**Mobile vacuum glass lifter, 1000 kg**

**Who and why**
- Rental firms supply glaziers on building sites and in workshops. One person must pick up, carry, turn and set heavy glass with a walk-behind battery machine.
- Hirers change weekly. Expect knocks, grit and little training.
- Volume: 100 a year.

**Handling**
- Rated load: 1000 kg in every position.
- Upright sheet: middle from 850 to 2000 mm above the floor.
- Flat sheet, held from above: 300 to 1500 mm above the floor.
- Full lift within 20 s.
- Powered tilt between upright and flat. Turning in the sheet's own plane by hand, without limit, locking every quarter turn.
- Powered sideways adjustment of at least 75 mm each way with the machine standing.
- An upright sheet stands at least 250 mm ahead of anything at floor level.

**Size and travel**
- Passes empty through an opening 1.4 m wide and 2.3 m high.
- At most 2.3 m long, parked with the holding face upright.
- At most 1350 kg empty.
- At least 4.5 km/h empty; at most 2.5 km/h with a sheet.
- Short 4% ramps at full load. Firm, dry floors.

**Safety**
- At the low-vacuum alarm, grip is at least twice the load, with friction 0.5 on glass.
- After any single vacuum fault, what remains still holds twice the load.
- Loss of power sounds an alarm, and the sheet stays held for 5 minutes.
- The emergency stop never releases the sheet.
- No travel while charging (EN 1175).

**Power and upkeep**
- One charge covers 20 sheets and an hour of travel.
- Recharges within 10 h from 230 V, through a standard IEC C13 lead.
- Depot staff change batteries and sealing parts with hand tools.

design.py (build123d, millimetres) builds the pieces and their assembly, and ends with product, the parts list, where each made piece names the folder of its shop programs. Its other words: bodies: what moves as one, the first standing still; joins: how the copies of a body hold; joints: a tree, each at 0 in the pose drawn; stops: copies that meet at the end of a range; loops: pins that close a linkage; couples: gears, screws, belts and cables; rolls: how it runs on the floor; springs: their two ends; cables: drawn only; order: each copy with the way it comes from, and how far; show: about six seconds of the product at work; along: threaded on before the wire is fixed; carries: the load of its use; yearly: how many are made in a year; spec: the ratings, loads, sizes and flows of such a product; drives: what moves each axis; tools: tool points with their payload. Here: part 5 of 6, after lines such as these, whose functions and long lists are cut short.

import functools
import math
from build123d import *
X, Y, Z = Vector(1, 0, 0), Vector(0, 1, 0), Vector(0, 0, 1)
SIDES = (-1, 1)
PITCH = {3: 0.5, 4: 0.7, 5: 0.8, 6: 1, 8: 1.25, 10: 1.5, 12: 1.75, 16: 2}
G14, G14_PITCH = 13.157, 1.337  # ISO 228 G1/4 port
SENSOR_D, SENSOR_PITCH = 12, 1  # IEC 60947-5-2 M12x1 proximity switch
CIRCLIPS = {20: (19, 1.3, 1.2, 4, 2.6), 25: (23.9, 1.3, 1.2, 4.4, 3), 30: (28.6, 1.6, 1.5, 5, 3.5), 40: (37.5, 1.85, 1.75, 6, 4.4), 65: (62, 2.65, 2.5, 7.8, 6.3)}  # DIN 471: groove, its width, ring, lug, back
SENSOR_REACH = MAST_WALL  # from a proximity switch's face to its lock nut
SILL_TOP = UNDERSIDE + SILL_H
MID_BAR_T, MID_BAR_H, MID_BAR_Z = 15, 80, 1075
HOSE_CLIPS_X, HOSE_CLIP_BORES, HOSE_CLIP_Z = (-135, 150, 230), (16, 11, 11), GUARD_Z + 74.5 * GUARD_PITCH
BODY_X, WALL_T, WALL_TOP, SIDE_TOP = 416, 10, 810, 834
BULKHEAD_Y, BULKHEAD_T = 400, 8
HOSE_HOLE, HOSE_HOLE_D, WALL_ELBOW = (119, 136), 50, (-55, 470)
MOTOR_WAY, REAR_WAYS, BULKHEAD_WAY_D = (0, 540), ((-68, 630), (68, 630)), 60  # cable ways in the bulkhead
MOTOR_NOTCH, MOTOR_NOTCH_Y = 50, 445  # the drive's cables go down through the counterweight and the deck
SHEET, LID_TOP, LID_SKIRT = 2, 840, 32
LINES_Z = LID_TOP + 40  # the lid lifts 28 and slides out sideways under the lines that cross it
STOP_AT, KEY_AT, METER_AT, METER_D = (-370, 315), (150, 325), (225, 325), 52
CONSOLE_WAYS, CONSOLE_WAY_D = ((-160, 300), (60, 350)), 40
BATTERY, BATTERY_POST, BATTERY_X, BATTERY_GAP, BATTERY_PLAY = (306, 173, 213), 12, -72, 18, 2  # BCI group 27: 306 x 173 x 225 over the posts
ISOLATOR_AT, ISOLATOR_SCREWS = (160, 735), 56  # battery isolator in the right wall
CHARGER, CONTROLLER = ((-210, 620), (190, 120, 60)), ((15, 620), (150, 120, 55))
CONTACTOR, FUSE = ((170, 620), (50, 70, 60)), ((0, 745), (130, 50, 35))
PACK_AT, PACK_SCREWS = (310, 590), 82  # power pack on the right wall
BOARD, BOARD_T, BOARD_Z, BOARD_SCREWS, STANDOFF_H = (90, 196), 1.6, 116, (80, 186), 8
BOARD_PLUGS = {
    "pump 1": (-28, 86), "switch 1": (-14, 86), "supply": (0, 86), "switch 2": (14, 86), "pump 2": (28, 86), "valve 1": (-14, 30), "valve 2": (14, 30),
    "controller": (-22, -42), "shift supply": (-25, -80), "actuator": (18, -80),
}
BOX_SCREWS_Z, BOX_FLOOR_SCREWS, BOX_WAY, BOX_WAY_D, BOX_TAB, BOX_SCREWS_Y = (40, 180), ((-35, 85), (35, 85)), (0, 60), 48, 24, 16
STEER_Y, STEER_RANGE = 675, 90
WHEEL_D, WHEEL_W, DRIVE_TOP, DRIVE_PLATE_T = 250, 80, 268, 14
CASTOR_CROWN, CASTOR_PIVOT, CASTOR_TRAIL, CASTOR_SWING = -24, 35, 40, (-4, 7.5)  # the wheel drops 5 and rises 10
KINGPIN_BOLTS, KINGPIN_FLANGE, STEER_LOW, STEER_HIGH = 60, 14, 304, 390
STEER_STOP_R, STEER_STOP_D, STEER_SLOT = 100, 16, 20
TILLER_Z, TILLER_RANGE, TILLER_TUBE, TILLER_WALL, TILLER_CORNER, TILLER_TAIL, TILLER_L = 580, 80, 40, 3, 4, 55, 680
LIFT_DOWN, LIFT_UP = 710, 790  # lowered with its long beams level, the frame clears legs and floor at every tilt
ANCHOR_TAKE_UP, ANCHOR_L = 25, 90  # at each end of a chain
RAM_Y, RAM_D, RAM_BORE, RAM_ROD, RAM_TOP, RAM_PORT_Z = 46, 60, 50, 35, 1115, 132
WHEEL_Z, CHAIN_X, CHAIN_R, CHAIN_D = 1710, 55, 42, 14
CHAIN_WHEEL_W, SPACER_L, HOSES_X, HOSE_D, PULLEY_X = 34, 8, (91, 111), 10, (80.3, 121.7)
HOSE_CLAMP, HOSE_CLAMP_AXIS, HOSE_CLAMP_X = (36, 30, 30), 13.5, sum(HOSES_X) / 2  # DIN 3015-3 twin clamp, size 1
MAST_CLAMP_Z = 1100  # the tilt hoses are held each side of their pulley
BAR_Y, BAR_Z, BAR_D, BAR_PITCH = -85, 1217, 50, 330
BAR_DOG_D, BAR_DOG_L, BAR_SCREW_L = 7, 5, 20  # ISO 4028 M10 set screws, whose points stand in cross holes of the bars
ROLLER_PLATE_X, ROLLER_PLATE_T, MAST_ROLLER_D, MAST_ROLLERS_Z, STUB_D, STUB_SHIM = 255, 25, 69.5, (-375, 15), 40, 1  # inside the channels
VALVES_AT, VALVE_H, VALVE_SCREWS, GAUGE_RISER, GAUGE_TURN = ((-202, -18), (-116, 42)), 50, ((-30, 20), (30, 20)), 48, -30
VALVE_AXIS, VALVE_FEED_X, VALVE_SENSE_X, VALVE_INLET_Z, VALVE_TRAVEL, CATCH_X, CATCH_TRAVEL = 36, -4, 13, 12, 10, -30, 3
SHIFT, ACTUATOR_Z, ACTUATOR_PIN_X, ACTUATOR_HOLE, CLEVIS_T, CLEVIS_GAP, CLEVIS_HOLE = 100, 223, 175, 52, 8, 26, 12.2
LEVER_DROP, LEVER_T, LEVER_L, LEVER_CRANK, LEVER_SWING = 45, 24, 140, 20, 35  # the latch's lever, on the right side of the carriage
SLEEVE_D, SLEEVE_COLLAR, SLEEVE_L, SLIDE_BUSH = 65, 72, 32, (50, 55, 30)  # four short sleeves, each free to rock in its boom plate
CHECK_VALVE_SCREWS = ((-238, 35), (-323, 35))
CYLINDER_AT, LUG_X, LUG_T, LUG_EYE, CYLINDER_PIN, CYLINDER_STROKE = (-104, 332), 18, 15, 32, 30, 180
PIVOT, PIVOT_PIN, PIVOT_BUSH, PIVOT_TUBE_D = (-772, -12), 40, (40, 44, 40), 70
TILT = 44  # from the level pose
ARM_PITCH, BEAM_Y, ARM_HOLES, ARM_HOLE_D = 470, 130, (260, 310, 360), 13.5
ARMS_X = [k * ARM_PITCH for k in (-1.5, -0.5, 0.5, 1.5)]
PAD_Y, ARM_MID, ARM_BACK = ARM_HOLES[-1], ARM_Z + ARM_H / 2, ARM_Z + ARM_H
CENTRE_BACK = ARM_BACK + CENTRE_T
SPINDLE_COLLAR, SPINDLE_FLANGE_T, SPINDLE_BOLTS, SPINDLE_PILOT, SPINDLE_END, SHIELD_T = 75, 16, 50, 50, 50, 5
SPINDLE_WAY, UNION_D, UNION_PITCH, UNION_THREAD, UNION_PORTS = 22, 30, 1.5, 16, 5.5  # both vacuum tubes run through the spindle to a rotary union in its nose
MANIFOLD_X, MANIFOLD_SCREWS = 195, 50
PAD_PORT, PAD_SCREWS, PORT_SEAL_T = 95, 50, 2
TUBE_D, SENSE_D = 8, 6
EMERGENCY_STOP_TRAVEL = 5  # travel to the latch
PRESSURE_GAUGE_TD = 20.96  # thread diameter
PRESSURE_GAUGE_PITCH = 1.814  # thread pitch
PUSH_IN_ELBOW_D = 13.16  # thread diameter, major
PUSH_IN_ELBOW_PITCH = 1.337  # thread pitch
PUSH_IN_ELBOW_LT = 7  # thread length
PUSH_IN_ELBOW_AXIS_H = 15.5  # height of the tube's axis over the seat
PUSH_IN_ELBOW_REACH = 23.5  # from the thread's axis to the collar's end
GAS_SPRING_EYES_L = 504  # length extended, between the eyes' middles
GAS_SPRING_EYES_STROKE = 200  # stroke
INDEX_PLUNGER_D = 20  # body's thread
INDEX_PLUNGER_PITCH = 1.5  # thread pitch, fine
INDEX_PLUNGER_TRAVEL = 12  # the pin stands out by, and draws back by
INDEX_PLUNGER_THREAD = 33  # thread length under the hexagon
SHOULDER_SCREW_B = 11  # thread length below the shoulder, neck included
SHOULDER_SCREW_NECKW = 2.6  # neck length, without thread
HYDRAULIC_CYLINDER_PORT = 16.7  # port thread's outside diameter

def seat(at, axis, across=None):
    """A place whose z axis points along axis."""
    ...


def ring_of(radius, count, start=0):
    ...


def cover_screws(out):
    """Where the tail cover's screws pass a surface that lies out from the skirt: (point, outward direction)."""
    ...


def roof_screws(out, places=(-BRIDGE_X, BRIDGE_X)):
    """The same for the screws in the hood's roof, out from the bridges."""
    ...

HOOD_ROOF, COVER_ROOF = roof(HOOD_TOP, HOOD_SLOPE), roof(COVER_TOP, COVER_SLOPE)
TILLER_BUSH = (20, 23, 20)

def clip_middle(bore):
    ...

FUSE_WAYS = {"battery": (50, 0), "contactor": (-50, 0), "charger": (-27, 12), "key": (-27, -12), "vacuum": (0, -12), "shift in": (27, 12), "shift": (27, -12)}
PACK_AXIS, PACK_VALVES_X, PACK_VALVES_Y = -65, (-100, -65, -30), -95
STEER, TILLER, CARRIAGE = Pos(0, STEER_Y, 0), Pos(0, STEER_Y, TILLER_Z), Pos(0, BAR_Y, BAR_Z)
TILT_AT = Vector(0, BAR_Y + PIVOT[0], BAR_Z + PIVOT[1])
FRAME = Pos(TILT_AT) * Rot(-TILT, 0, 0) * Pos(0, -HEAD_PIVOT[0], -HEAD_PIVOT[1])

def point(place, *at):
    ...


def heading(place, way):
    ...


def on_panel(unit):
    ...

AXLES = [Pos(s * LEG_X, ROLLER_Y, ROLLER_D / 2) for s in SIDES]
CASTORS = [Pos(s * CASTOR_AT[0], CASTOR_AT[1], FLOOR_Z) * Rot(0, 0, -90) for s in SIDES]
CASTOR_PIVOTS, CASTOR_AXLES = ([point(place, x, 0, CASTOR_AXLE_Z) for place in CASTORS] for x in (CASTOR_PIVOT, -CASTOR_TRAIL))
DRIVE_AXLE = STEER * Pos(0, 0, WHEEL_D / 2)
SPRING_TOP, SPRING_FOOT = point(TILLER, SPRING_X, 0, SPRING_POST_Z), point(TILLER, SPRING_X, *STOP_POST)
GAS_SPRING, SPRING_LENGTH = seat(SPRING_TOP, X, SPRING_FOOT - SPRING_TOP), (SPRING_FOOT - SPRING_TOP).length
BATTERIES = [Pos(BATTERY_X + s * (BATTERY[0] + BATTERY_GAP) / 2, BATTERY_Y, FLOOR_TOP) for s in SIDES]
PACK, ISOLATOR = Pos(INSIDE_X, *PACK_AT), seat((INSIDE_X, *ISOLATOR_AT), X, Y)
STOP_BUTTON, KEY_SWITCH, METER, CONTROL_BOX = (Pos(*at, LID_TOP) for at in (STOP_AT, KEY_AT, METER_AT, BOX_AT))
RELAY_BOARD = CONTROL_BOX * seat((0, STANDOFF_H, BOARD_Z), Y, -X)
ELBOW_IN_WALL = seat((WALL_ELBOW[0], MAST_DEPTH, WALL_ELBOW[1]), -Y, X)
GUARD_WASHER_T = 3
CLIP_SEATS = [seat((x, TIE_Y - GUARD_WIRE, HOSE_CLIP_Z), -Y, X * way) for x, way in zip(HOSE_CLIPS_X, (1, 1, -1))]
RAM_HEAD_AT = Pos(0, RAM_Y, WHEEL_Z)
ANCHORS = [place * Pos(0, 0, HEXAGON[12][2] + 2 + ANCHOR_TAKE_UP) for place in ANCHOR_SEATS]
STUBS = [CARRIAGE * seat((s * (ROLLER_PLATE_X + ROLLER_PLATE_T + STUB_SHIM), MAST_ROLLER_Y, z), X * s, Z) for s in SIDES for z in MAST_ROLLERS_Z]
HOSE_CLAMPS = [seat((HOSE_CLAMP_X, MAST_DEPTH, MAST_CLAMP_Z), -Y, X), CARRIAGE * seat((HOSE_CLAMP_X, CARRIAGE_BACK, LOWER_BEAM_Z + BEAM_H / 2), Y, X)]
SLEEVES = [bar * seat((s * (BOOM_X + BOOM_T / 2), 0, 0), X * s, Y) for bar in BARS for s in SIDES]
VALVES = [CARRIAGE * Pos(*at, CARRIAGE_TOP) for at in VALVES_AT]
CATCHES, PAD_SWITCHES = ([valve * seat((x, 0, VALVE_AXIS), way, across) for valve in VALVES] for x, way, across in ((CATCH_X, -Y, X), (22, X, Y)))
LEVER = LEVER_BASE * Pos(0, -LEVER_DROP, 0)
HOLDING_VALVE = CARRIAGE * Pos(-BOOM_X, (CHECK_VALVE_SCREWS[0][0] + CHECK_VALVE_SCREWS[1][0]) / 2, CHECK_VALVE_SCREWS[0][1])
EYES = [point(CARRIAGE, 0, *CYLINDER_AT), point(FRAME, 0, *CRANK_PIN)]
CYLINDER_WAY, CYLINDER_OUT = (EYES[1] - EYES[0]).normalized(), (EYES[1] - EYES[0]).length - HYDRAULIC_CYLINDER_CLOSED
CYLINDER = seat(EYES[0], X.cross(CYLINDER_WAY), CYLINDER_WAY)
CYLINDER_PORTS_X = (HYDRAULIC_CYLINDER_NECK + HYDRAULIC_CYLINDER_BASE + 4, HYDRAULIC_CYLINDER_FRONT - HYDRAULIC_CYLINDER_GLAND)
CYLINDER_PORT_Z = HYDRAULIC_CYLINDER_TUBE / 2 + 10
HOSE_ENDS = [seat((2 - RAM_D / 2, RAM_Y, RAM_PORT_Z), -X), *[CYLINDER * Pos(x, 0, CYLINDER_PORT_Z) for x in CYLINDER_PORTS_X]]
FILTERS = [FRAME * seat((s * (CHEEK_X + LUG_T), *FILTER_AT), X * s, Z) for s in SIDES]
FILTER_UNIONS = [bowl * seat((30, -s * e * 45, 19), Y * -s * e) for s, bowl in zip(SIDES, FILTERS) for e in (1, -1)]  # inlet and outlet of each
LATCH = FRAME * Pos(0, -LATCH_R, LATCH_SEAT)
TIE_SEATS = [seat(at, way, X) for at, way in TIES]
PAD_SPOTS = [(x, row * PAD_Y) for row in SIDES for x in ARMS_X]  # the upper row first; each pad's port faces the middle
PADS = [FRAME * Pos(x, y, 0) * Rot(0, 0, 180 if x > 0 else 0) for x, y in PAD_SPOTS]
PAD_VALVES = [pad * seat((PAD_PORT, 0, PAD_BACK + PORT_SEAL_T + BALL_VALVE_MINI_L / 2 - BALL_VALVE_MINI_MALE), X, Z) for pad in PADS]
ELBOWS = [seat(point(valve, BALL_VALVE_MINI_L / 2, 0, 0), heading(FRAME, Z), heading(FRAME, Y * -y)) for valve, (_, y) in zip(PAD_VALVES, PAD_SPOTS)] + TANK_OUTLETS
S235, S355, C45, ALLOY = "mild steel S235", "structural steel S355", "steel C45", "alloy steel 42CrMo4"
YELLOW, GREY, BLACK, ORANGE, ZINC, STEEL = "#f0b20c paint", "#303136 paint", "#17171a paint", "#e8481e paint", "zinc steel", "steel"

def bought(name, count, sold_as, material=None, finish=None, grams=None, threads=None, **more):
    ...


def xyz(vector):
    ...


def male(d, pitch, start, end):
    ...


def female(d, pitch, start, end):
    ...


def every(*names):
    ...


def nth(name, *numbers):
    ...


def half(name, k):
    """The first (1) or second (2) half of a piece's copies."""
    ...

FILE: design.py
bought("Bar screw", 4, "set screw with dog point ISO 4028 M10 x 20, 45H", "alloy steel", "blackened steel", 9, [male(10, PITCH[10], (0, 0, 0), (0, 0, BAR_DOG_L - BAR_SCREW_L))])
bought("Pad valve seal", 8, "bonded seal G1/4, 13.7 x 20.6 x 2, steel and nbr", ZINC, ZINC, 2)
bought("Proximity switch", 2, "inductive proximity switch M12x1, flush, 4 mm, 24 V PNP, with plug", "brass", "nickel", 30, [male(SENSOR_D, SENSOR_PITCH, (0, 0, 0), (0, 0, SENSOR_REACH))])
bought("Load roller", 2, "load roller 80 x 90, 75 Shore D polyurethane on steel, 47 mm seats, 1100 kg", "polyurethane on steel", "#5a5c60 plastic", 1450)
bought("Roller shim", 4, "support washer DIN 988 20 x 28 x 2", STEEL, STEEL, 4.7)
CASTOR = "sprung swivel castor, top plate 135 x 110, 100 x 40 polyurethane, 400 kg; two springs of 86 N/mm, free length 70"  # each bears 0.4 kN, and 62 N a mm more; the drive wheel has the rest
bought("Castor plate", 2, CASTOR, ZINC, ZINC, 900)
bought("Castor fork", 2, CASTOR, ZINC, ZINC, 1150)
bought("Castor arm", 2, CASTOR, ZINC, ZINC, 480)
bought("Castor spring", 4, CASTOR, "spring steel", "red paint", 85)
bought("Castor wheel", 2, CASTOR, "polyurethane on aluminium", "#8a2a1e plastic", 480)
DRIVE = "drive wheel unit 250 x 80, motor 24 V 750 W, gearbox 22:1, spring brake 16 N m, speed sensor"
bought("Drive case", 1, DRIVE, "cast iron", BLACK, 14000, [female(10, PITCH[10], (x, y, DRIVE_TOP), (x, y, DRIVE_TOP - DRIVE_PLATE_T)) for x, y in ring_of(KINGPIN_BOLTS, 4)]
       + [female(STEER_STOP_D, PITCH[STEER_STOP_D], (0, STEER_STOP_R, DRIVE_TOP), (0, STEER_STOP_R, DRIVE_TOP - DRIVE_PLATE_T))])
bought("Steering stop", 1, "slotted headless screw with shank DIN 427 M16 x 60", STEEL, ZINC, 88, [male(STEER_STOP_D, PITCH[STEER_STOP_D], (0, 0, DRIVE_PLATE_T), (0, 0, 0))])
bought("Drive wheel", 1, DRIVE, "polyurethane on cast iron", "#8a2a1e plastic", 7000)
bought("Traction motor", 1, DRIVE, STEEL, BLACK, 7500)
bought("Traction brake", 1, DRIVE, STEEL, ZINC, 3300)
for part, grams in (("cup", (140, 290)), ("cone", (280, 610))):
    bought(f"Steering bearing {part}", 2, "taper roller bearing 30208, 40 x 80 x 19.75", "bearing steel 100Cr6", STEEL, grams[0])
    bought(f"Hub bearing {part}", 2, "taper roller bearing 30212, 60 x 110 x 23.75", "bearing steel 100Cr6", STEEL, grams[1])
bought("Steering seal", 1, "rotary shaft seal 50 x 80 x 8, type AS, nbr", "rubber NBR", "black rubber", 35)
bought("Hub seal", 1, "rotary shaft seal 75 x 110 x 10, type AS, nbr", "rubber NBR", "black rubber", 70)
bought("Steering nut", 1, "self-locking shaft nut KM8, M40x1.5", STEEL, ZINC, 85, [female(40, 1.5, (0, 0, 0), (0, 0, 9))])
bought("Spindle nut", 1, "self-locking shaft nut KM12, M60x2, yellow zinc", STEEL, "brass", 170, [female(60, 2, (0, 0, 0), (0, 0, 11))])
for name, count, size, grams in (("Tiller bush", 2, TILLER_BUSH, 15), ("Slide bush", 4, SLIDE_BUSH, 95), ("Pivot bush", 2, PIVOT_BUSH, 80)):
    bought(name, count, "wrapped composite bush {} x {} x {}".format(*size), "steel, bronze and PTFE", "bronze", grams)
for name, count, d, grams in (("Tiller circlip", 1, 20, 1.3), ("Shaft circlip", 2, 25, 1.9), ("Eye circlip", 2, 30, 3.3), ("Tilt circlip", 1, 40, 6), ("Sleeve circlip", 4, SLEEVE_D, 18)):
    bought(name, count, "shaft circlip DIN 471 {} x {}, groove {} x {}".format(d, CIRCLIPS[d][2], *CIRCLIPS[d][:2]), "spring steel", "blackened steel", grams, flexible=True)
STRUT = "gas spring with eyes 10/22, stroke 200, length 504, 800 N"
bought("Gas spring tube", 1, STRUT, S235, "black paint", 290)
bought("Gas spring rod", 1, STRUT, "steel C35", "chrome", 180)
bought("Shoulder screw", 2, "shoulder screw 8 x 12, M6, ISO 7379, 12.9", "alloy steel 12.9", "blackened steel", 11.9, [male(6, 1, (0, 0, -SHOULDER_SCREW_NECKW), (0, 0, -SHOULDER_SCREW_B))])
HANDLE = "stacker tiller head 24 V, with throttle, function keys, horn key and belly switch"
bought("Tiller head", 1, HANDLE, "pa6", "#b4b7bb plastic", 1100)
bought("Tiller grip", 2, HANDLE, "pa6", "black plastic", 250)
bought("Belly switch", 1, HANDLE, "pa6", "red plastic", 50)
bought("Battery", 2, "sealed lead-acid battery 12 V 100 Ah, group 27", "abs", "#3a3c40 plastic", 30000)
bought("Power pack", 1, "hydraulic power pack 24 V 2.2 kW, 160 bar, relief set to 155 bar, 5.9 l/min, with start contactor, lowering and tilt valves", "aluminium and steel", "aluminium", 17000, [female(10, PITCH[10], (0, s * PACK_SCREWS / 2, 0), (-22, s * PACK_SCREWS / 2, 0)) for s in SIDES])
bought("Charger", 1, "battery charger 230 V to 24 V 15 A, with mains fuse and drive-inhibit contact", "aluminium", "aluminium", 1700)
bought("Traction controller", 1, "traction controller 24 V 130 A, with brake, contactor, valve and horn outputs", "aluminium", "black plastic", 1000)
bought("Main contactor", 1, "DC contactor 200 A, coil 24 V", "pa6", "black plastic", 500)
bought("Main fuse", 1, "fuse block with a 175 A strip fuse and blade fuses of 25, 25, 15 and 5 A", "pa6", "black plastic", 220)
bought("Horn", 1, "disc horn 24 V 1.5 A, 105 dB(A)", "steel", "black paint", 180)
CUT_OFF = "battery isolator switch 24 V 250 A, flange mounted, with a red key"
bought("Isolator body", 1, CUT_OFF, "pa6", "black plastic", 190, [female(5, PITCH[5], (0, s * ISOLATOR_SCREWS / 2, 0), (0, s * ISOLATOR_SCREWS / 2, -8)) for s in SIDES])
bought("Isolator key", 1, CUT_OFF, "pa6", "red plastic", 14)
bought("Mains inlet", 1, "IEC appliance inlet C14, 10 A, snap-in, 2 mm panel", "pa6", "black plastic", 11)
PORT = [male(G14, G14_PITCH, (0, 0, 0), (0, 0, -8))]
bought("Check valve", 2, "vacuum check valve G1/4, 8 mm push-in", "brass", "nickel", 45, PORT)
bought("Vacuum switch", 2, "vacuum switch G1/4, 24 V, closes at -72 kPa, opens at -78 kPa", "brass", "black plastic", 70, PORT)
# Four lips of 454 at -68 kPa, one circuit alone, pull 44 kN: with friction 0.5 they hold 2.24 times the rated sheet upright, and twice at the worst angle
bought("Pad switch", 2, "vacuum switch G1/4, 24 V, closed while the vacuum is deeper than -68 kPa", "brass", "brass", 70, PORT)
bought("Vacuum pump", 2, "diaphragm vacuum pump 24 V 60 W, 35 l/min, -90 kPa", "aluminium", "aluminium", 1600)
bought("Wall elbow", 1, "hydraulic bulkhead elbow M20x1.5 with lowering flow control, 250 bar", STEEL, "brass", 380, [male(20, 1.5, (0, 0, -WALL_T), (0, 0, -32))])
bought("Wall elbow nut", 1, "bulkhead lock nut M20x1.5, 27 across flats", STEEL, ZINC, 20, [female(20, 1.5, (0, 0, 0), (0, 0, 8))])
for name, count, sizes, grams in (("Wall grommet", 1, (HOSE_HOLE_D, 40, WALL_T), 18), ("Bulkhead grommet", 3, (BULKHEAD_WAY_D, 50, BULKHEAD_T), 18), ("Console grommet", 2, (CONSOLE_WAY_D, 32, SHEET), 7), ("Box grommet", 1, (BOX_WAY_D, 40, 2 * SHEET), 10)):
    bought(name, count, "rubber grommet for a {} hole, {} bore, {} panel".format(*sizes), "rubber", "black rubber", grams)
STOP = "emergency stop button 22 mm, 52 mm head, twist release, 2 NC"
bought("Stop button body", 1, STOP, "pa6", "black plastic", 14, [male(22, 1.5, (0, 0, -13), (0, 0, -0.5))])
bought("Stop button head", 1, STOP, "pa6", "red plastic", 20)
bought("Stop button nut", 1, STOP, "pa6", "grey plastic", 4, [female(22, 1.5, (0, 0, -8), (0, 0, -2))])
bought("Stop button contacts", 1, STOP, "pa6", "grey plastic", 28)
LOCK = "panel key switch 22 mm, 2 positions, maintained, 1 NO"
bought("Key switch head", 1, LOCK, "pa6", "black plastic", 12, [male(22, 1.5, (0, 0, -2), (0, 0, -11))])
bought("Key switch nut", 1, LOCK, "pa6", "grey plastic", 2.5, [female(22, 1.5, (0, 0, -2), (0, 0, -7))])
bought("Key switch lock", 1, LOCK, "zinc alloy", "chrome", 24)
bought("Key switch contacts", 1, LOCK, "pa6", "grey plastic", 20)
bought("Charge meter", 1, "battery charge meter 24 V, 52 mm round", "abs", "black plastic", 70, [male(METER_D, 1.5, (0, 0, -1), (0, 0, -38))])
bought("Charge meter nut", 1, "ring nut M52x1.5 for a panel meter", "abs", "black plastic", 6, [female(METER_D, 1.5, (0, 0, 0), (0, 0, 6))])
RAM = "single-acting hydraulic cylinder 50/35 x 780, spigot foot, 180 bar"
bought("Ram barrel", 1, RAM, STEEL, BLACK, 10200, [female(16.7, 1.337, (2 - RAM_D / 2, 0, RAM_PORT_Z - SILL_TOP), (-15, 0, RAM_PORT_Z - SILL_TOP))])
bought("Ram rod", 1, RAM, "steel, hard chromed", "chrome", 7200)
bought("Hose end", 3, "swaged hose end G3/8 male with hose-burst valve, 250 bar", STEEL, ZINC, 75, [male(16.7, 1.337, (0, 0, 0), (0, 0, -11))])
bought("Wheel spacer", 3, "spacer ring 25 x 32 x 8", STEEL, STEEL, 19)
bought("Chain anchor", 4, "leaf chain anchor bolt M12 for LH0844 chain, grade 10.9", STEEL, "blackened steel", 125, [male(12, PITCH[12], (0, 0, 0), (0, 0, -ANCHOR_L))])
MAST_BEARING = "combined mast bearing 69.5, bolt-on stub 40, with side roller, 45 kN"  # sold in graded diameters, and picked to the channel
bought("Mast roller stub", 4, MAST_BEARING, STEEL, STEEL, 800, [female(12, PITCH[12], (0, 0, 1 - ROLLER_PLATE_T), (0, 0, 12))])
bought("Mast roller", 4, MAST_BEARING, "bearing steel 100Cr6", STEEL, 440)
bought("Stub washer", 4, "shaft end washer 13 x 50 x 6", ZINC, ZINC, 86)
bought("Stub shim", 4, "shim ring DIN 988 40 x 50 x 1", STEEL, STEEL, 5.5)  # picked to set the carriage's side play
SHIFTER = "linear actuator 24 V 240 W, 16000 N, 5 mm/s, stroke 200, self-locking screw, limit switches"
bought("Shift actuator housing", 1, SHIFTER, "aluminium", BLACK, 4600, [female(16, PITCH[16], (0, 0, 0), (0, 0, 24))])
bought("Shift actuator rod", 1, SHIFTER, "stainless steel 304", "chrome", 900)
HAND_VALVE = "hand slide valve 3/2 for vacuum, detented, with release catch and a contact for released, G1/2 and G1/4 sensing ports, push-in"
bought("Hand valve body", 2, HAND_VALVE, "brass", "#9a8a62 paint", 650, [female(PRESSURE_GAUGE_TD, PRESSURE_GAUGE_PITCH, (0, 0, VALVE_H), (0, 0, VALVE_H - 21)), female(G14, G14_PITCH, (22, 0, VALVE_AXIS), (13, 0, VALVE_AXIS))])
bought("Hand valve spool", 2, HAND_VALVE, "stainless steel 304", "black plastic", 130)
bought("Hand valve catch", 2, HAND_VALVE, "stainless steel 304", "brass", 14)
bought("Gauge riser", 1, "gauge extension G1/2 male to female, 48 long", "brass", "brass", 190, [male(PRESSURE_GAUGE_TD, PRESSURE_GAUGE_PITCH, (0, 0, 0), (0, 0, -15)), female(PRESSURE_GAUGE_TD, PRESSURE_GAUGE_PITCH, (0, 0, GAUGE_RISER), (0, 0, GAUGE_RISER - 21))])
GAUGE = "vacuum gauge 80, -1 to 0 bar, G1/2 below"
bought("Gauge stem", 2, GAUGE, "brass", "brass", 84, [male(PRESSURE_GAUGE_TD, PRESSURE_GAUGE_PITCH, (0, 0, 0), (0, 0, -17))])
bought("Gauge case", 2, GAUGE, "stainless steel 304", "chrome", 130)
bought("Gauge dial", 2, GAUGE, "aluminium", "white paint", 6.2)
bought("Gauge pointer", 2, GAUGE, "aluminium", "black paint", 0.6)
bought("Holding valve", 1, "double counterbalance valve G3/8 with flow restrictors, 210 bar", STEEL, BLACK, 1300, [female(8, PITCH[8], (0, y, 0), (14, y, 0)) for y in (s * (CHECK_VALVE_SCREWS[0][0] - CHECK_VALVE_SCREWS[1][0]) / 2 for s in SIDES)])
TILTER = "hydraulic cylinder 70/35 x 180, 651 closed, eye ends for 30 mm pins, 180 bar"
bought("Tilt cylinder barrel", 1, TILTER, STEEL, BLACK, 7000, [female(HYDRAULIC_CYLINDER_PORT, 1.337, (x, 0, CYLINDER_PORT_Z), (x, 0, CYLINDER_PORT_Z - 12)) for x in CYLINDER_PORTS_X])
bought("Tilt cylinder rod", 1, TILTER, "steel, hard chromed", "chrome", 6400)
PLUNGER = "index plunger M20x1.5 for a Bowden cable, pin 12, travel 12, spring return"
bought("Index plunger body", 1, PLUNGER, ZINC, ZINC, 66, [male(INDEX_PLUNGER_D, INDEX_PLUNGER_PITCH, (0, 0, -1), (0, 0, -INDEX_PLUNGER_THREAD))])
bought("Index plunger pin", 1, PLUNGER, "hardened steel", "blackened steel", 48)
REMOTE = "control lever for a Bowden cable, 12 mm of pull, ratio 6:1, M16 mounting"
bought("Latch lever base", 1, REMOTE, "aluminium", BLACK, 260, [female(16, PITCH[16], (0, 0, 0), (0, 0, LEVER_T))])
bought("Latch lever", 1, REMOTE, STEEL, "black plastic", 190)
UNION = "rotary union for vacuum, two passages, M30x1.5, 8 mm push-in"
bought("Rotary union stator", 1, UNION, "brass", "brass", 190, [male(UNION_D, UNION_PITCH, (0, 0, SPINDLE_END), (0, 0, SPINDLE_END + UNION_THREAD))])
bought("Rotary union rotor", 1, UNION, "brass", "brass", 210)
bought("Union spacer", 1, "spacer sleeve 6.4 x 12 x 50", STEEL, ZINC, 32)
FILTER = "in-line vacuum filter, 8 mm push-in, with foot and a 6 mm sensing port"
bought("Filter bowl", 2, FILTER, "pc", "black plastic", 70)
bought("Filter union", 4, FILTER, "brass", "nickel", 25)
bought("Manifold", 2, "push-in manifold, one inlet and four outlets, 8 mm tube", "aluminium", "aluminium", 190)
BALL_VALVE = "mini ball valve G1/4, male to female, T handle, 15 bar"
bought("Pad valve body", 8, BALL_VALVE, "brass", "nickel", 62, [male(G14, G14_PITCH, (-21, 0, 0), (-12, 0, 0)), female(G14, G14_PITCH, (21, 0, 0), (12, 0, 0))])
bought("Pad valve handle", 8, BALL_VALVE, "aluminium", "red", 7)
bought("Push-in elbow", 10, "push-in elbow G1/4, 8 mm tube, swivelling, 10 bar", "brass", "nickel", 22, [male(PUSH_IN_ELBOW_D, PUSH_IN_ELBOW_PITCH, (0, 0, 0), (0, 0, -PUSH_IN_ELBOW_LT))])

# ---- Bodies, joins and joints

HAND = {1: "left", 2: "right"}
CHAIN_WHEELS = {f"{HAND[k]} chain wheel": nth("Chain wheel", k) + half("Wheel bearing outer", k) for k in HAND}
PAD_VALVE_PARTS = ("Pad valve body", "Pad valve handle")
GAUGE_PARTS = ("Gauge stem", "Gauge case", "Gauge dial", "Gauge pointer")
BODIES = {
    "chassis": every("Sill"),
    **{f"{HAND[k]} load roller": nth("Load roller", k) + half("Roller bearing outer", k) for k in HAND},
    **{f"{HAND[k]} castor fork": nth("Castor fork", k) + half("Castor spring", k) for k in HAND},
    **{f"{HAND[k]} castor arm": nth("Castor arm", k) for k in HAND},
    **{f"{HAND[k]} castor wheel": nth("Castor wheel", k) for k in HAND},
    "steering": every("Drive case", "Traction motor", "Traction brake", "Steering stop", "Kingpin", "Kingpin screw", "Steering bearing cone", "Steering nut", "Steering column", "Column bolt", "Column nut",
                      "Yoke base", "Yoke cheek", "Stop post", "Tiller pin", "Tiller circlip") + ["Shoulder screw-1", "Proximity switch-2"],
    "drive wheel": every("Drive wheel"),
    "tiller": every("Tiller arm", "Tiller boss", "Spring post", "Tiller bush", "Tiller head", "Tiller grip", "Belly switch", "Grip bolt", "Grip nut") + ["Shoulder screw-2"],
    "gas spring tube": every("Gas spring tube"),
    "gas spring rod": every("Gas spring rod"),
    "stop button": every("Stop button head"),
    "key": every("Key switch lock"),
    "isolator": every("Isolator key"),
    "ram": every("Ram rod", "Ram head", "Wheel shaft", "Wheel bearing inner", "Wheel spacer", "Shaft circlip") + nth("Ram screw", 2, 3),
    **CHAIN_WHEELS,
    "hose pulley": every("Hose pulley"),
    "carriage": every("Carriage side", "Carriage bottom", "Carriage top", "Carriage beam", "Roller plate", "Anchor lug", "Bar support", "Mast roller stub", "Stub shim", "Stub washer", "Stub bolt", "Slide bar", "Bar screw", "Shift actuator housing",
                      "Actuator bolt", "Latch lever base", "Lever bolt", "Hand valve body", "Pad switch", "Valve screw", "Gauge riser", *GAUGE_PARTS) + half("Chain anchor", 2) + half("Anchor lock nut", 2) + half("Anchor nut", 2) + ["Hose clamp-2", "Hose clamp screw-2"],
    **{f"mast roller {k}": nth("Mast roller", k) for k in range(1, 5)},
    **{f"hand valve {k}": nth("Hand valve spool", k) for k in HAND},
    **{f"valve catch {k}": nth("Hand valve catch", k) for k in HAND},
    "latch lever": every("Latch lever"),
    "boom": every("Slide sleeve", "Slide bush", "Sleeve circlip", "Boom plate", "Boom tie", "Cylinder beam", "Cylinder lug", "Actuator clevis", "Clevis bolt", "Clevis nut", "Shift actuator rod", "Holding valve", "Holding valve bolt",
                  "Tilt pin", "Tilt circlip", "Tilt pin screw", "Cable tie") + ["Eye pin-1", "Eye circlip-1", *half("Eye pin screw", 1)],
    "tilt cylinder": every("Tilt cylinder barrel") + nth("Hose end", 2, 3),
    "tilt rod": every("Tilt cylinder rod"),
    "head": every("Head plate", "Head cheek", "Crank lug", "Pivot tube", "Pivot bush", "Latch post", "Latch plate", "Index plunger body", "Spindle", "Spindle screw", "Hub bearing cone", "Bearing shield", "Spindle nut",
                  "Rotary union stator", "Filter bowl", "Filter union", "Filter screw") + ["Eye pin-2", "Eye circlip-2", *half("Eye pin screw", 2)],
    "latch": every("Index plunger pin"),

    "pad frame": every("Hub", "Hub bearing cup", "Hub seal", "Hub screw", "Centre plate", "Inner arm", "Outer arm", "Frame beam", "Arm cap", "Manifold", "Manifold screw", "Pad rubber", "Pad plate", "Pad bracket",
                       "Rotary union rotor", "Union spacer", "Union screw", "Pad washer", "Pad screw", "Pad bolt", "Pad nut", "Pad valve seal", "Pad valve body") + every("Push-in elbow")[:len(PADS)],  # each pad can rock on its bolt against the grip of its bracket
    **{f"pad valve {k}": [handle] for k, handle in enumerate(every("Pad valve handle"), 1)},
}


def joined(how, ones, others):
    """Each of ones to each of others."""
    return [[one, other, how] for one in ones for other in others]


def paired(how, ones, others):
    """Each of ones to its own share of others."""
    return [[ones[k * len(ones) // len(others)], other, how] for k, other in enumerate(others)]


MASTS, ARMS = every("Left mast", "Right mast"), ["Outer arm-1", *every("Inner arm"), "Outer arm-2"]
JOINS = [
    # MAG fillet welds
    *joined("weld", MASTS, every("Sill", "Mid bar", "Front wall")), *paired("weld", MASTS, every("Leg")), *paired("weld", MASTS, every("Mast ear")), *paired("weld", MASTS, every("Gusset")),
    *paired("weld", every("Leg"), every("Leg nose")), *paired("weld", every("Leg"), every("Gusset")), *paired("weld", every("Gusset"), every("Gusset cap")),
    *joined("weld", every("Front wall"), every("Leg", "Gusset", "Floor", "Skirt", "Left wall", "Right wall")), *joined("weld", every("Mid bar"), every("Ram saddle")), *joined("weld", every("Top tie"), every("Mast ear")),
    *joined("weld", every("Skirt"), every("Leg", "Floor", "Deck", "Left wall", "Right wall")), *joined("weld", every("Bulkhead"), every("Floor", "Deck", "Left wall", "Right wall")), *joined("weld", every("Floor"), every("Battery stop")),
    *paired("weld", every("Tank tube"), every("Tank end")),
    *joined("weld", every("Yoke base"), every("Steering column", "Yoke cheek")), *joined("weld", every("Stop post"), every("Yoke cheek")), *joined("weld", every("Tiller arm"), every("Tiller boss", "Spring post")),
    *joined("weld", every("Carriage side"), every("Carriage bottom", "Carriage top", "Carriage beam")), *joined("weld", every("Carriage beam"), every("Roller plate")),
    *paired("weld", every("Carriage bottom", "Carriage top"), every("Carriage beam")), *joined("weld", ["Carriage beam-1"], every("Anchor lug")), *paired("weld", every("Carriage beam"), every("Bar support")),
    *joined("weld", every("Boom plate"), every("Cylinder beam", "Boom tie")), *joined("weld", every("Cylinder beam"), every("Cylinder lug")), *joined("weld", ["Boom plate-2"], every("Actuator clevis")),
    *joined("weld", every("Head plate", "Pivot tube"), every("Head cheek", "Crank lug")), *joined("weld", every("Latch post"), every("Head plate", "Latch plate")),
    *paired("weld", ARMS[:-1], every("Frame beam")), *paired("weld", ARMS[1:], every("Frame beam")), *paired("weld", ARMS * 2, every("Arm cap")), *joined("weld", every("Centre plate"), every("Inner arm") + nth("Frame beam", 3, 4)),
    # bearings, bushes and seals; the taper cones are slip fits that their nuts preload
    *paired("press", every("Load roller"), every("Roller bearing outer")), *paired("press", every("Chain wheel"), every("Wheel bearing outer")),
    *joined("press", every("Steering housing"), every("Steering bearing cup", "Steering seal")), *joined("press", every("Hub"), every("Hub bearing cup", "Hub seal")),
    *joined("press", every("Tiller boss"), every("Tiller bush")), *paired("press", every("Slide sleeve"), every("Slide bush")), *joined("press", every("Pivot tube"), every("Pivot bush")),
    *joined("press", every("Box base"), every("Board standoff", "Box clinch nut")),
    *joined("snap", every("Charger panel"), every("Mains inlet")), *joined("snap", every("Key switch head"), every("Key switch contacts")),
    *paired("glue", every("Gauge case"), every("Gauge dial")), *paired("press", every("Gauge case"), every("Gauge pointer")),
    *paired("overmould", every("Pad rubber"), every("Pad plate")),
    *joined("clamp", every("Battery clamp"), every("Battery")),  # its bolt draws it down on both blocks
]


def joint(name, kind, on, moves, at, axis, span=None, **more):
    return {"name": name, "type": kind, "on": on, "moves": moves, "at": xyz(at), "axis": xyz(Vector(axis).normalized()), **({"range": list(span)} if span else {}), **more}


NORMAL, DOWN_FRAME = heading(FRAME, Z), heading(FRAME, Y)
JOINTS = [
    joint("steer", "hinge", "chassis", "steering", DRIVE_AXLE.position, Z, (-STEER_RANGE, STEER_RANGE), holds_by="hand"),
    joint("travel", "hinge", "steering", "drive wheel", DRIVE_AXLE.position, X),
    joint("tiller", "hinge", "steering", "tiller", TILLER.position, -X, (0, TILLER_RANGE), holds_by="hand"),  # let go, the gas spring stands it up
    joint("gas spring eye", "hinge", "tiller", "gas spring tube", SPRING_TOP, X),
    joint("gas spring", "slide", "gas spring tube", "gas spring rod", SPRING_FOOT, SPRING_FOOT - SPRING_TOP, (GAS_SPRING_EYES_L - GAS_SPRING_EYES_STROKE - SPRING_LENGTH, GAS_SPRING_EYES_L - SPRING_LENGTH)),
    joint("lift", "slide", "chassis", "carriage", CARRIAGE.position, Z, (-LIFT_DOWN, LIFT_UP)),
    joint("ram", "slide", "chassis", "ram", RAM_HEAD_AT.position, Z, (-LIFT_DOWN / 2, LIFT_UP / 2)),
    joint("shift", "slide", "carriage", "boom", CARRIAGE.position, X, (-SHIFT, SHIFT)),
    joint("tilt", "hinge", "boom", "head", TILT_AT, X, (TILT - 90, TILT)),
    joint("cylinder eye", "hinge", "boom", "tilt cylinder", EYES[0], X),
    joint("tilt stroke", "slide", "tilt cylinder", "tilt rod", EYES[1], CYLINDER_WAY, (-CYLINDER_OUT, CYLINDER_STROKE - CYLINDER_OUT)),
    joint("latch lever", "hinge", "carriage", "latch lever", LEVER.position, X, (0, LEVER_SWING), holds_by="hand"),
    joint("latch", "slide", "head", "latch", LATCH.position, NORMAL, (0, INDEX_PLUNGER_TRAVEL), holds_by=every("Index plunger pin", "Index plunger body")),
    joint("rotate", "hinge", "head", "pad frame", FRAME.position, NORMAL, after={"latch lever": LEVER_SWING}, holds_by=every("Index plunger pin", "Centre plate")),  # by hand and without end; it latches each quarter turn
    joint("stop button", "slide", "chassis", "stop button", STOP_BUTTON.position, -Z, (0, EMERGENCY_STOP_TRAVEL), holds_by=every("Stop button head", "Stop button body")),
    joint("key", "hinge", "chassis", "key", KEY_SWITCH.position, Z, (-90, 0), holds_by=every("Key switch lock", "Key switch head")),
    joint("isolator", "hinge", "chassis", "isolator", ISOLATOR.position, X, (0, 90), holds_by=every("Isolator key", "Isolator body")),
    *[joint(f"valve catch {k}", "slide", "carriage", f"valve catch {k}", CATCHES[k - 1].position, -Y, (0, CATCH_TRAVEL), holds_by=nth("Hand valve catch", k) + nth("Hand valve body", k)) for k in HAND],
    *[joint(f"hand valve {k}", "slide", "carriage", f"hand valve {k}", CATCHES[k - 1].position, -X, (0, VALVE_TRAVEL), after={f"valve catch {k}": CATCH_TRAVEL}, holds_by=nth("Hand valve spool", k) + nth("Hand valve body", k)) for k in HAND],
    *[joint(f"pad valve {k}", "hinge", "pad frame", f"pad valve {k}", valve.position, heading(valve, Z), (0, 90), holds_by=nth("Pad valve handle", k) + nth("Pad valve body", k)) for k, valve in enumerate(PAD_VALVES, 1)],
    *[joint(f"{HAND[k]} load roller", "hinge", "chassis", f"{HAND[k]} load roller", AXLES[k - 1].position, X) for k in HAND],
    *[joint(f"{HAND[k]} castor swivel", "hinge", "chassis", f"{HAND[k]} castor fork", CASTORS[k - 1].position, Z) for k in HAND],
    *[joint(f"{HAND[k]} castor arm", "hinge", f"{HAND[k]} castor fork", f"{HAND[k]} castor arm", CASTOR_PIVOTS[k - 1], X, CASTOR_SWING, holds_by="load") for k in HAND],
    *[joint(f"{HAND[k]} castor wheel", "hinge", f"{HAND[k]} castor arm", f"{HAND[k]} castor wheel", CASTOR_AXLES[k - 1], X) for k in HAND],
    *[joint(name, "hinge", "ram", name, RAM_HEAD_AT.position, X) for name in (*CHAIN_WHEELS, "hose pulley")],
    *[joint(f"mast roller {k + 1}", "hinge", "carriage", f"mast roller {k + 1}", stub.position, X) for k, stub in enumerate(STUBS)],
]

# ---- Order of assembly


def put(copies, way, travel):
    return {"put": copies, "from": xyz(way), "travel": travel}


def lead_in(copies, *moves):
    """A step whose way, from the place outward, has corners."""
    return {"put": copies, "path": [xyz(move) for move in moves]}


def group(name, *steps):
    return {"group": name, "steps": list(steps)}


def first(copies):
    return {"put": copies}


def both(name, travel):
    """The left half of a piece's copies from the left, the right half from the right."""
    return [put(half(name, k), X * s, travel) for k, s in zip(HAND, SIDES)]


def ends(names, start, travel):
    """Two copies that follow each other, one from each end along x."""
    return [put([f"{name}-{start + k}" for name in names], X * s, travel) for k, s in enumerate(SIDES)]


def unit(parts, k):
    return [f"{part}-{k}" for part in parts]


ROLLER_RINGS, WHEEL_RINGS = ("Roller bearing inner", "Roller bearing outer"), ("Wheel bearing inner", "Wheel bearing outer")
ORDER = [
    # the chassis is welded and painted
    first(every("Sill")), put(every("Left mast"), -X, 100), put(every("Right mast"), X, 100), *both("Leg", 150), put(every("Leg nose"), -Y, 200),
    put(every("Front wall"), Y, 200), *both("Gusset", 150), put(every("Gusset cap"), Z, 50), put(every("Mid bar"), Y, 50), put(every("Ram saddle"), -Y, 200),
    *both("Mast ear", 50), put(every("Top tie"), Y, 100), put(every("Floor"), Y, 200), put(every("Battery stop"), Z, 50), put(every("Skirt"), Y, 600),
    put(every("Bulkhead"), Z, 700), put(every("Deck"), Z, 100), put(every("Left wall"), -X, 50), put(every("Right wall"), X, 50),
    # wheels, drive and steering
    *[step for k in HAND for step in (group(f"{HAND[k]} roller", first(nth("Load roller", k)), *ends(ROLLER_RINGS, 2 * k - 1, 30)), put([f"@{HAND[k]} roller"], Z, 120))],
    put(every("Roller shim"), Z, 80), *both("Roller axle", 150), put(every("Axle screw"), -Z, 30),
    *[put(unit(("Castor plate", "Castor fork", "Castor arm", "Castor wheel"), k) + half("Castor spring", k), -Z, 170) for k in HAND],
    *[lead_in(nth("Castor screw", k, k + 1), -Z * 18, X * 30 * s, -Z * 150) for k, s in zip((1, 3, 5, 7), SIDES * 2)],
    group("steering bearing", first(every("Steering housing")), put(["Steering bearing cup-1"], -Z, 50), put(["Steering bearing cup-2"], Z, 50), put(["Steering bearing cone-1"], -Z, 50), put(every("Steering seal"), -Z, 30)),
    put(["@steering bearing"], Z, 100), put(every("Housing screw"), Z, 50),
    group("drive", first(every("Drive case", "Drive wheel", "Traction motor", "Traction brake")), put(every("Steering stop"), Z, 40), put(every("Kingpin"), Z, 60), put(every("Kingpin screw"), Z, 40)),
    put(["@drive"], -Z, 480), put(["Steering bearing cone-2"], Z, 120), put(every("Steering nut"), Z, 100),
    group("yoke", first(every("Yoke base")), put(every("Steering column"), -Z, 30), put(every("Yoke cheek"), Z, 30), put(every("Stop post"), X, 100)),
    put(["@yoke"], Z, 80), put(every("Column bolt"), X, 70), put(every("Column nut"), -X, 30),
    *[put([copy], Z, 560) for copy in every("Counterweight")], put(every("Counterweight bolt"), Z, 240),
    # vacuum supply
    put(every("Bulkhead grommet"), Y, 20),
    *[step for k in HAND for step in (
        group(f"{HAND[k]} tank", first(nth("Tank tube", k)), *ends(["Tank end"], 2 * k - 1, 30), put(nth("Check valve", k), Y, 20), put(nth("Vacuum switch", k), Y, 20), put(nth("Push-in elbow", len(PADS) + k), Y, 20)),
        put([f"@{HAND[k]} tank"], Z, 200))],
    put(every("Tank screw"), Y, 30), put(every("Vacuum pump"), Y, 60), put(every("Pump screw"), Y, 30), put(every("Hood bridge"), Z, 60), put(every("Bridge screw"), Y, 30),
    # power compartment
    put(every("Wall grommet"), -Y, 20), put(every("Wall elbow"), -Y, 60), lead_in(every("Wall elbow nut"), Y * 40, Z * 380),
    put(every("Power pack"), Z, 560), put(every("Pack bolt"), X, 40), lead_in(every("Isolator body"), -X * 30, Z * 150), put(every("Isolator screw"), X, 30),
    {**put(every("Isolator key"), X, 40), "turn": {"at": xyz(ISOLATOR.position), "axis": xyz(X), "angle": 90}},
    group("electrics", first(every("Electrics panel")), put(every("Charger", "Traction controller", "Main contactor", "Main fuse", "Horn"), Y, 30), put(every("Unit screw") + ["Earth lock washer-1"], Y, 30), put(["Earth lug-1"], Y, 30), put(every("Earth screw"), Y, 30)),
    lead_in(["@electrics"], Y * 30, Z * 320), lead_in(every("Panel screw"), Y * 30, Z * 80),
    group("charging socket", first(every("Charger panel")), put(every("Mains inlet", "Earth stud"), -X, 40), *[put([copy], X, 30) for copy in ("Earth lock washer-2", "Earth lug-2", "Earth nut-1")]),
    put(["@charging socket"], -X, 50), put(every("Charger panel screw"), -X, 30),
    *[put([copy], X, 820) for copy in every("Battery")], put(every("Battery clamp"), Z, 450), put(every("Battery bolt"), Z, 720), put(every("Service door"), X, 20), put(every("Door screw"), X, 30),
    group("console", first(every("Console")), put(every("Console grommet"), Z, 20),
          put(every("Stop button body", "Stop button head"), Z, 30), put(every("Stop button nut"), -Z, 30), put(every("Stop button contacts"), -Z, 30),
          put(every("Key switch head", "Key switch lock"), Z, 30), put(every("Key switch nut"), -Z, 30), put(every("Key switch contacts"), -Z, 30),
          put(every("Charge meter"), Z, 60), put(every("Charge meter nut"), -Z, 60),
          put(every("Box base"), Z, 20), *[put(half("Box clinch nut", k), X * -s, 10) for k, s in zip(HAND, SIDES)], put(every("Board standoff"), -Y, 20), put(every("Box screw"), Z, 30), put(every("Box nut"), -Z, 30), put(every("Box grommet"), Z, 20),
          put(every("Relay board"), Y, 40), put(every("Board screw"), Y, 20), put(every("Box cover"), Z, 240), *both("Box cover screw", 20)),
    put(["@console"], Z, 100), put(every("Battery lid"), Z, 100), *both("Cover screw", 30),
    # tiller
    put(["Proximity switch-2"], X, 30),
    group("tiller", first(every("Tiller arm")), put(every("Tiller boss"), X, 80), put(every("Spring post"), X, 80), *both("Tiller bush", 30),
          put(every("Tiller head", "Tiller grip", "Belly switch"), Z, 100), put(every("Grip bolt"), Y, 100), put(every("Grip nut"), -Y, 30)),
    put(["@tiller"], Z, 100), put(every("Tiller pin"), -X, 100), put(every("Tiller circlip"), X, 20), put(every("Gas spring tube", "Gas spring rod"), X, 30), put(every("Shoulder screw"), X, 40),
    # the tail cover slides on and off along its roof, and the hood lifts off, with the tiller in place
    put(every("Tail cover"), COVER_ROOF.y_dir, 500), put(every("Rear hood"), Z, 360),
    *[put([copy], way, 30) for name in ("Hood washer", "Hood screw") for copy, (_, way) in zip(every(name), cover_screws(0) + roof_screws(0))],
    # ram
    put(every("Ram barrel", "Ram rod"), Z, 2000), put(["Ram screw-1"], -Y, 30), put(["Hose end-1"], -X, 30),
    put(half("Anchor lock nut", 1), Z, 30), put(half("Chain anchor", 1), Z, 80), put(half("Anchor nut", 1), -Z, 40), put(["Hose clamp-1"], -Y, 40), put(["Hose clamp screw-1"], -Y, 50),
    *[group(f"{HAND[k]} chain wheel", first(nth("Chain wheel", k)), *ends(WHEEL_RINGS, 2 * k - 1, 30)) for k in HAND],
    group("ram head", first(every("Ram head")), put(every("Wheel shaft"), X, 130), put(["Ram screw-3"], -Y, 30), *ends(["Wheel spacer"], 1, 110), put(["@left chain wheel"], -X, 60), put(["@right chain wheel"], X, 100),
          put(["Wheel spacer-3"], X, 70), put(every("Hose pulley"), X, 60), *both("Shaft circlip", 20)),
    # carriage and boom are built aside and lowered into the channels
    *[group(f"sleeve {k}", first(nth("Slide sleeve", k)), put(nth("Slide bush", k), heading(place, Z), 40)) for k, place in enumerate(SLEEVES, 1)],
    group("boom", first(["Boom plate-1"]), put(every("Boom tie", "Cylinder beam"), X, 50), put(["Boom plate-2"], X, 60), put(every("Cylinder lug"), -Y, 30), put(every("Actuator clevis"), X, 30),
          *[step for k, place in enumerate(SLEEVES, 1) for step in (put([f"@sleeve {k}"], heading(place, -Z), 40), put(nth("Sleeve circlip", k), heading(place, Z), 20))],
          put(every("Holding valve"), X, 40), put(every("Holding valve bolt"), -X, 40),
          put(every("Shift actuator housing", "Shift actuator rod"), -X, 400), put(every("Clevis bolt"), -Y, 80), put(every("Clevis nut"), Y, 30)),
    group("carriage", first(every("Carriage bottom")), put(["Carriage beam-1"], Z, 30), put(every("Anchor lug"), Y, 30), *both("Carriage side", 30), put(["Carriage beam-2"], Y, 40), put(every("Carriage top"), Z, 30), put(every("Roller plate"), Y, 40),
          put(every("Bar support"), -Y, 100), put(["Hose clamp-2"], Y, 40), put(["Hose clamp screw-2"], Y, 50), *both("Stub shim", 20),
          *[put(unit(("Mast roller stub", "Mast roller"), k), X * s, 40) for k, s in enumerate((-1, -1, 1, 1), 1)],
          *[put(half(name, k), X * -s, 40) for name in ("Stub washer", "Stub bolt") for k, s in zip(HAND, SIDES)],
          put(half("Anchor lock nut", 2), Z, 30), put(half("Chain anchor", 2), Z, 80), put(half("Anchor nut", 2), -Z, 40),
          put(["@boom"], -Y, 200), put(every("Slide bar"), X, 780), *[put(half("Bar screw", k), Y * s, 50) for k, s in zip(HAND, SIDES)], put(every("Actuator bolt"), -X, 60),
          put(every("Latch lever base", "Latch lever"), X, 30), put(every("Lever bolt"), -X, 50),
          *[put(unit(("Hand valve body", "Hand valve spool", "Hand valve catch"), k), Z, 30) for k in HAND], put(every("Valve screw"), Z, 30), put(every("Pad switch"), X, 15), put(every("Gauge riser"), Z, 30), *[put(unit(GAUGE_PARTS, k), Z, 40) for k in HAND]),
    put(["@carriage"], Z, 1320), put(["@ram head"], Z, 450), put(["Ram screw-2"], -Y, 60), put(every("Lift stop"), -Y, 120), put(["Proximity switch-1"], Y, 100),
    put(every("Guard mesh"), Z, 1250), put(nth("Guard washer", 1, 2), Y, 20), put(nth("Guard washer", 3, 4, 5, 6, 7), -Y, 20), put(every("Loom clip", "Hose clip"), -Y, 20), put(nth("Guard screw", 1, 2), Y, 30), put(nth("Guard screw", 3, 4, 5, 6, 7), -Y, 30),
    # tilt head
    group("head", first(every("Pivot tube")), *both("Crank lug", 120), *both("Head cheek", 50), put(every("Head plate"), -NORMAL, 30), put(every("Latch post"), -DOWN_FRAME, 30), put(every("Latch plate"), -NORMAL, 30), *both("Pivot bush", 60),
          put(every("Spindle"), -NORMAL, 30), put(every("Spindle screw"), NORMAL, 50), put(every("Index plunger body", "Index plunger pin"), NORMAL, 60),
          *[put(nth("Filter bowl", k) + half("Filter union", k), X * s, 30) for k, s in zip(HAND, SIDES)], *both("Filter screw", 30)),
    put(["@head"], -Y, 250), put(every("Tilt pin"), -X, 280), put(every("Tilt circlip"), X, 20), put(every("Tilt pin screw"), -Z, 30),
    group("tilt cylinder", first(every("Tilt cylinder barrel", "Tilt cylinder rod")), put(nth("Hose end", 2, 3), heading(CYLINDER, Z), 30)),
    put(["@tilt cylinder"], -heading(CYLINDER, Z), 150), put(every("Eye pin"), -X, 90), put(every("Eye circlip"), X, 20), put(half("Eye pin screw", 1), -Z, 40), put(half("Eye pin screw", 2), NORMAL, 30),
    # pad frame
    group("hub", first(every("Hub")), put(["Hub bearing cup-1"], -NORMAL, 50), put(["Hub bearing cup-2"], NORMAL, 50), put(["Hub bearing cone-2"], NORMAL, 50), put(every("Hub seal"), NORMAL, 30)),
    *[group(f"pad {k}", first(nth("Pad plate", k)), put(nth("Pad rubber", k), -NORMAL, 20), put(nth("Pad bracket", k), NORMAL, 20), put(nth("Pad washer", 2 * k - 1, 2 * k), NORMAL, 20), put(nth("Pad screw", 2 * k - 1, 2 * k), NORMAL, 30))
      for k in range(1, len(PADS) + 1)],
    group("pad frame", first(["Outer arm-1"]), *[step for k, arm in enumerate(ARMS[1:], 1) for step in (put(nth("Frame beam", 2 * k - 1, 2 * k), X, 30), put([arm], X, 30))],
          *[put(half("Arm cap", k), DOWN_FRAME * s, 20) for k, s in zip(HAND, SIDES)], put(every("Centre plate"), NORMAL, 30),
          put(["@hub"], NORMAL, 70), put(every("Hub screw"), NORMAL, 70), put(every("Manifold"), NORMAL, 30), put(every("Manifold screw"), NORMAL, 50),
          *[step for k, pad in enumerate(PADS, 1) for step in (put([f"@pad {k}"], -NORMAL, 100), put(nth("Pad bolt", k), heading(pad, -X), 120), put(nth("Pad nut", k), heading(pad, X), 40))],
          *[step for k in range(1, len(PADS) + 1) for step in (put(nth("Pad valve seal", k), NORMAL, 20), put(unit(PAD_VALVE_PARTS, k), NORMAL, 90), put(nth("Push-in elbow", k), NORMAL, 60))]),
    put(["@pad frame"], -NORMAL, 160), put(["Hub bearing cone-1"], -NORMAL, 60), put(every("Bearing shield"), -NORMAL, 40), put(every("Spindle nut"), -NORMAL, 40),
    put(every("Rotary union stator", "Rotary union rotor"), -NORMAL, 50), lead_in(every("Union spacer"), X * 30, -NORMAL * 120), put(every("Union screw"), -NORMAL, 80), {"put": every("Cable tie"), "in_place": "tied"},
]


# ---- Chains, hoses, tubes and cables

RED, BLUE, HOSE, LEAD = "#d8321e plastic", "#2a5fc8 plastic", "black rubber", "black plastic"


def lay(d, finish, *stations, bend=None):
    """A line through corner points, rounded at each. A body's name among them says what the next points move with."""
    body, corners = "chassis", []
    for station in stations:
        if isinstance(station, str):
            body = station
        else:
            corners.append((body, Vector(station)))
    legs = [b[1] - a[1] for a, b in zip(corners, corners[1:])]
    turns = [0, *[math.tan(math.radians(a.get_angle(b)) / 2) for a, b in zip(legs, legs[1:])], 0]
    through = [(*corners[0], legs[0])]
    for k, (body, at) in enumerate(corners[1:-1], 1):
        reach = turns[k] * min(bend or 4 * d, *[0.999 * legs[j].length / max(turns[j] + turns[j + 1], 0.01) for j in (k - 1, k)])
        for leg, side in ((legs[k - 1], -reach), (legs[k], reach)):
            if (at + leg.normalized() * side - through[-1][1]).length > 1:
                through.append((body, at + leg.normalized() * side, leg))
    if (corners[-1][1] - through[-1][1]).length <= 1:
        through.pop()
    return {"d": d, "finish": finish, "through": [[body, xyz(at), xyz(way.normalized())] for body, at, way in (*through, (*corners[-1], legs[-1]))]}


def leave(place, at, way, reach=40):
    """A terminal or port, and the first corner in front of it."""
    return point(place, *at), point(place, *(Vector(at) + way * reach))


def enter(*terminal):
    return leave(*terminal)[::-1]


def on_frame(*points):
    return [point(FRAME, *at) for at in points]


def coil(start, end, turns=2, radius=22):
    axis = seat(start, Vector(end) - Vector(start), Z.cross(Vector(end) - Vector(start)))
    pitch = (Vector(end) - Vector(start)).length / turns
    return [point(axis, *ring_of(radius, 6)[k % 6], pitch * k / 6) for k in range(1, 6 * turns)]


def over_wheel(x):
    return "ram", (x, RAM_Y + CHAIN_R, WHEEL_Z + CHAIN_R), (x, RAM_Y - CHAIN_R, WHEEL_Z + CHAIN_R)


def through_clamp(k, x, *heights):
    return [(x, point(HOSE_CLAMPS[k], 0, 0, HOSE_CLAMP_AXIS).Y, z) for z in heights]


def through_bulkhead(k, out, up, *depths):
    """Through rear way k, so far outward and up from its middle."""
    return [(REAR_WAYS[k][0] + SIDES[k] * out, y, REAR_WAYS[k][1] + up) for y in depths]


def festoon(k, x, bottom, rising_x, aside=0):
    """Up the guard, through clip k and down in a loop, whose bottom moves half as far as the carriage."""
    clip = point(CLIP_SEATS[k], *(clip_middle(HOSE_CLIP_BORES[k]) + Z * GUARD_WASHER_T)) + X * aside
    top, front, x = clip.Z + 55, RAM_Y - CHAIN_R + 6, x + aside
    return (x, 92, MID_BAR_Z - 60), (x, 92, 1250), (x, clip.Y, 1870), clip - Z * 50, (clip.X, clip.Y, top), (clip.X, RAM_Y, top), (x, RAM_Y, 1870), "ram", (x, RAM_Y, bottom - aside), (rising_x - aside, front, bottom - aside), "carriage"


def loom(plug, aside):
    """From the relay board over the lid and through the loom clip to the back of the carriage."""
    x = -118
    return *from_board(plug, 760), *through_console(0, aside, 8), (x + aside, 230, LINES_Z), (x + aside, 92, LINES_Z), *festoon(0, x, 880, -190, aside)


def through_console(k, dx, dy):
    """From below the console up through its grommet k."""
    return [(CONSOLE_WAYS[k][0] + dx, CONSOLE_WAYS[k][1] + dy, z) for z in (LID_TOP - 80, LINES_Z)]


def from_board(plug, low, along=0):
    """From a plug of the relay board down through the box's grommet."""
    u, v = BOARD_PLUGS[plug]
    start, lane = point(RELAY_BOARD, u + along, v, BOARD_T), point(CONTROL_BOX, BOX_WAY[0] - 0.45 * u, BOX_WAY[1] + v / 9, 6)
    return start, (start.X, lane.Y, start.Z), lane, (lane.X, lane.Y, low)


def signal(pin, reach=35):
    return on_panel(CONTROLLER), (pin * 12 - 54, 32, CONTROLLER[1][2] + 8), Z, reach


def stud(device, u, v, reach=45):
    return on_panel(device), (u, v, device[1][2] + 8), Z, reach


def pole(k, s, reach=45):
    return BATTERIES[k], (s * 120, -55, BATTERY[2] + BATTERY_POST), Z, reach


def fused(way, reach=45):
    return stud(FUSE, *FUSE_WAYS[way], reach)


def to_drive(dx, dz):
    """Through the bulkhead, down the notch in counterweight and deck, and on in a loop that is long enough for full lock."""
    x, y, z, low = MOTOR_WAY[0] + dx, MOTOR_NOTCH_Y + dz, MOTOR_WAY[1] + dz, 236 + dz
    return (x, 310, z), (x, y, z), (x, y, low), (130 - dx, 480 + dx, low), (240 - dx, 640, low), (165 - dx, 790 - dx, low), "steering", (100 + dx, STEER_Y + 80, low)


def to_pad(k):
    """The tube from a manifold to pad k; the two circuits alternate like a chessboard."""
    (x, y), row = PAD_SPOTS[k], SIDES[k // len(ARMS_X)]
    side = (k + k // len(ARMS_X)) % 2
    mouth = x - math.copysign(PAD_PORT, x)
    port = SIDES[side] * MANIFOLD_X + (-10 if k % len(ARMS_X) < 2 else 10)
    lane = row * (176 + 12 * side + 24 * (k % len(ARMS_X) < 2))
    way = [(port, row * 50, CENTRE_BACK + 11), (port, lane, CENTRE_BACK + 11)]
    if row > 0 and abs(x) > ARM_PITCH:  # the outer pads of the lower row hang on coiled tubes
        way += [(math.copysign(270, x), lane + 70, ARM_BACK + 12), *coil((math.copysign(310, x), 280, ARM_BACK), (mouth - math.copysign(35, x), 270, ARM_MID + 8))]
    else:
        way += [(mouth, lane, ARM_BACK + 8)]
    return lay(TUBE_D, (BLUE, RED)[side], "pad frame", *on_frame(*way), *enter(ELBOWS[k], (PUSH_IN_ELBOW_REACH, 0, PUSH_IN_ELBOW_AXIS_H), X, 55))


def to_head(k, sensing):
    """A tube from hand valve k through both ties and along the boom to its filter: the feed, or the tube that senses the vacuum there."""
    s, lane = SIDES[k], 9 * sensing
    ties = [point(tie, (-4.5, 4.5)[k], (-3.6, 4.6)[sensing], z) for tie in TIE_SEATS for z in (-22, 22)]
    port = VALVES[k], ((VALVE_FEED_X, VALVE_SENSE_X)[sensing], -32, VALVE_AXIS), -Y, ((30, 55), (85, 130))[k][sensing]
    sway = (((-206, -168, 1520), (-150, -205, 1540)), ((-160, -185, 1540), (-125, -235, 1545)))[k][sensing]
    boom = [(-165, -600, 1190 + lane), (-160, -790, 1270 + lane)] if k == 0 else [(-175, -520, 1150 + lane), (-165, -600 - lane, 1310), (160, -620 - lane, 1310), (160, -790, 1280 + lane)]
    end = enter(FILTERS[k], (58, 0, 19), X, 40) if sensing else enter(FILTER_UNIONS[2 * k], (0, 0, 26), Z, 55)
    return lay(SENSE_D if sensing else TUBE_D, (BLUE, RED)[k], "carriage", *leave(*port), sway, "boom", *ties, *boom, "head", *on_frame((s * 158, 190, 290 + lane)), *end, bend=200)


def pack_port(k):
    return PACK, (PACK_VALVES_X[k], PACK_VALVES_Y, -50), -Z, 60


# leaf chains LH0844
CHAINS = [lay(CHAIN_D, "blackened steel", point(rear, 0, 0, 22), *over_wheel(rear.position.X), "carriage", point(front, 0, 0, 22), bend=CHAIN_R) for rear, front in zip(ANCHORS[:2], ANCHORS[2:])]
OIL = [
    lay(12, HOSE, *leave(*pack_port(0)), (100, 200, WALL_ELBOW[1]), *enter(ELBOW_IN_WALL, (0, 0, -32), -Z, 60)),
    lay(14, HOSE, *leave(ELBOW_IN_WALL, (0, -125, 17), -Y, 45), (-130, 62, 245), (-225, RAM_Y, 190), *enter(HOSE_ENDS[0], (0, 0, 32), Z, 130), bend=60),
    # tilt hoses: thermoplastic SAE 100R18 DN5, 210 bar, least bend radius 25; they roll over 37
    *[lay(HOSE_D, HOSE, *leave(*pack_port(k + 1)), (x + 190, 154, 430), (x + 18, 154, 300), (x + 18, 154, HOSE_HOLE[1]), (x + 18, 50, HOSE_HOLE[1]), (x - 25, 82, 215), (x - 105, 88, 330), (x - 105, 88, 760),
          *through_clamp(0, x, 980, MAST_CLAMP_Z + 25), *over_wheel(x), "carriage", *through_clamp(1, x, BAR_Z + 40, BAR_Z - 150), "boom", (x - 71, -145, BAR_Z - 150), (x - 71, -145, 1335),
          (x - 61, -280, 1335), *enter(HOLDING_VALVE, (55, 18 - 36 * k, 0), X, 75 + 20 * k), bend=CHAIN_R) for k, x in enumerate(HOSES_X)],
    *[lay(HOSE_D, HOSE, "boom", *leave(HOLDING_VALVE, (20, s * 35, 35), Z, 40), "tilt cylinder", *enter(end, (0, 0, 32), Z, 40)) for s, end in zip((1, -1), HOSE_ENDS[1:])],
]
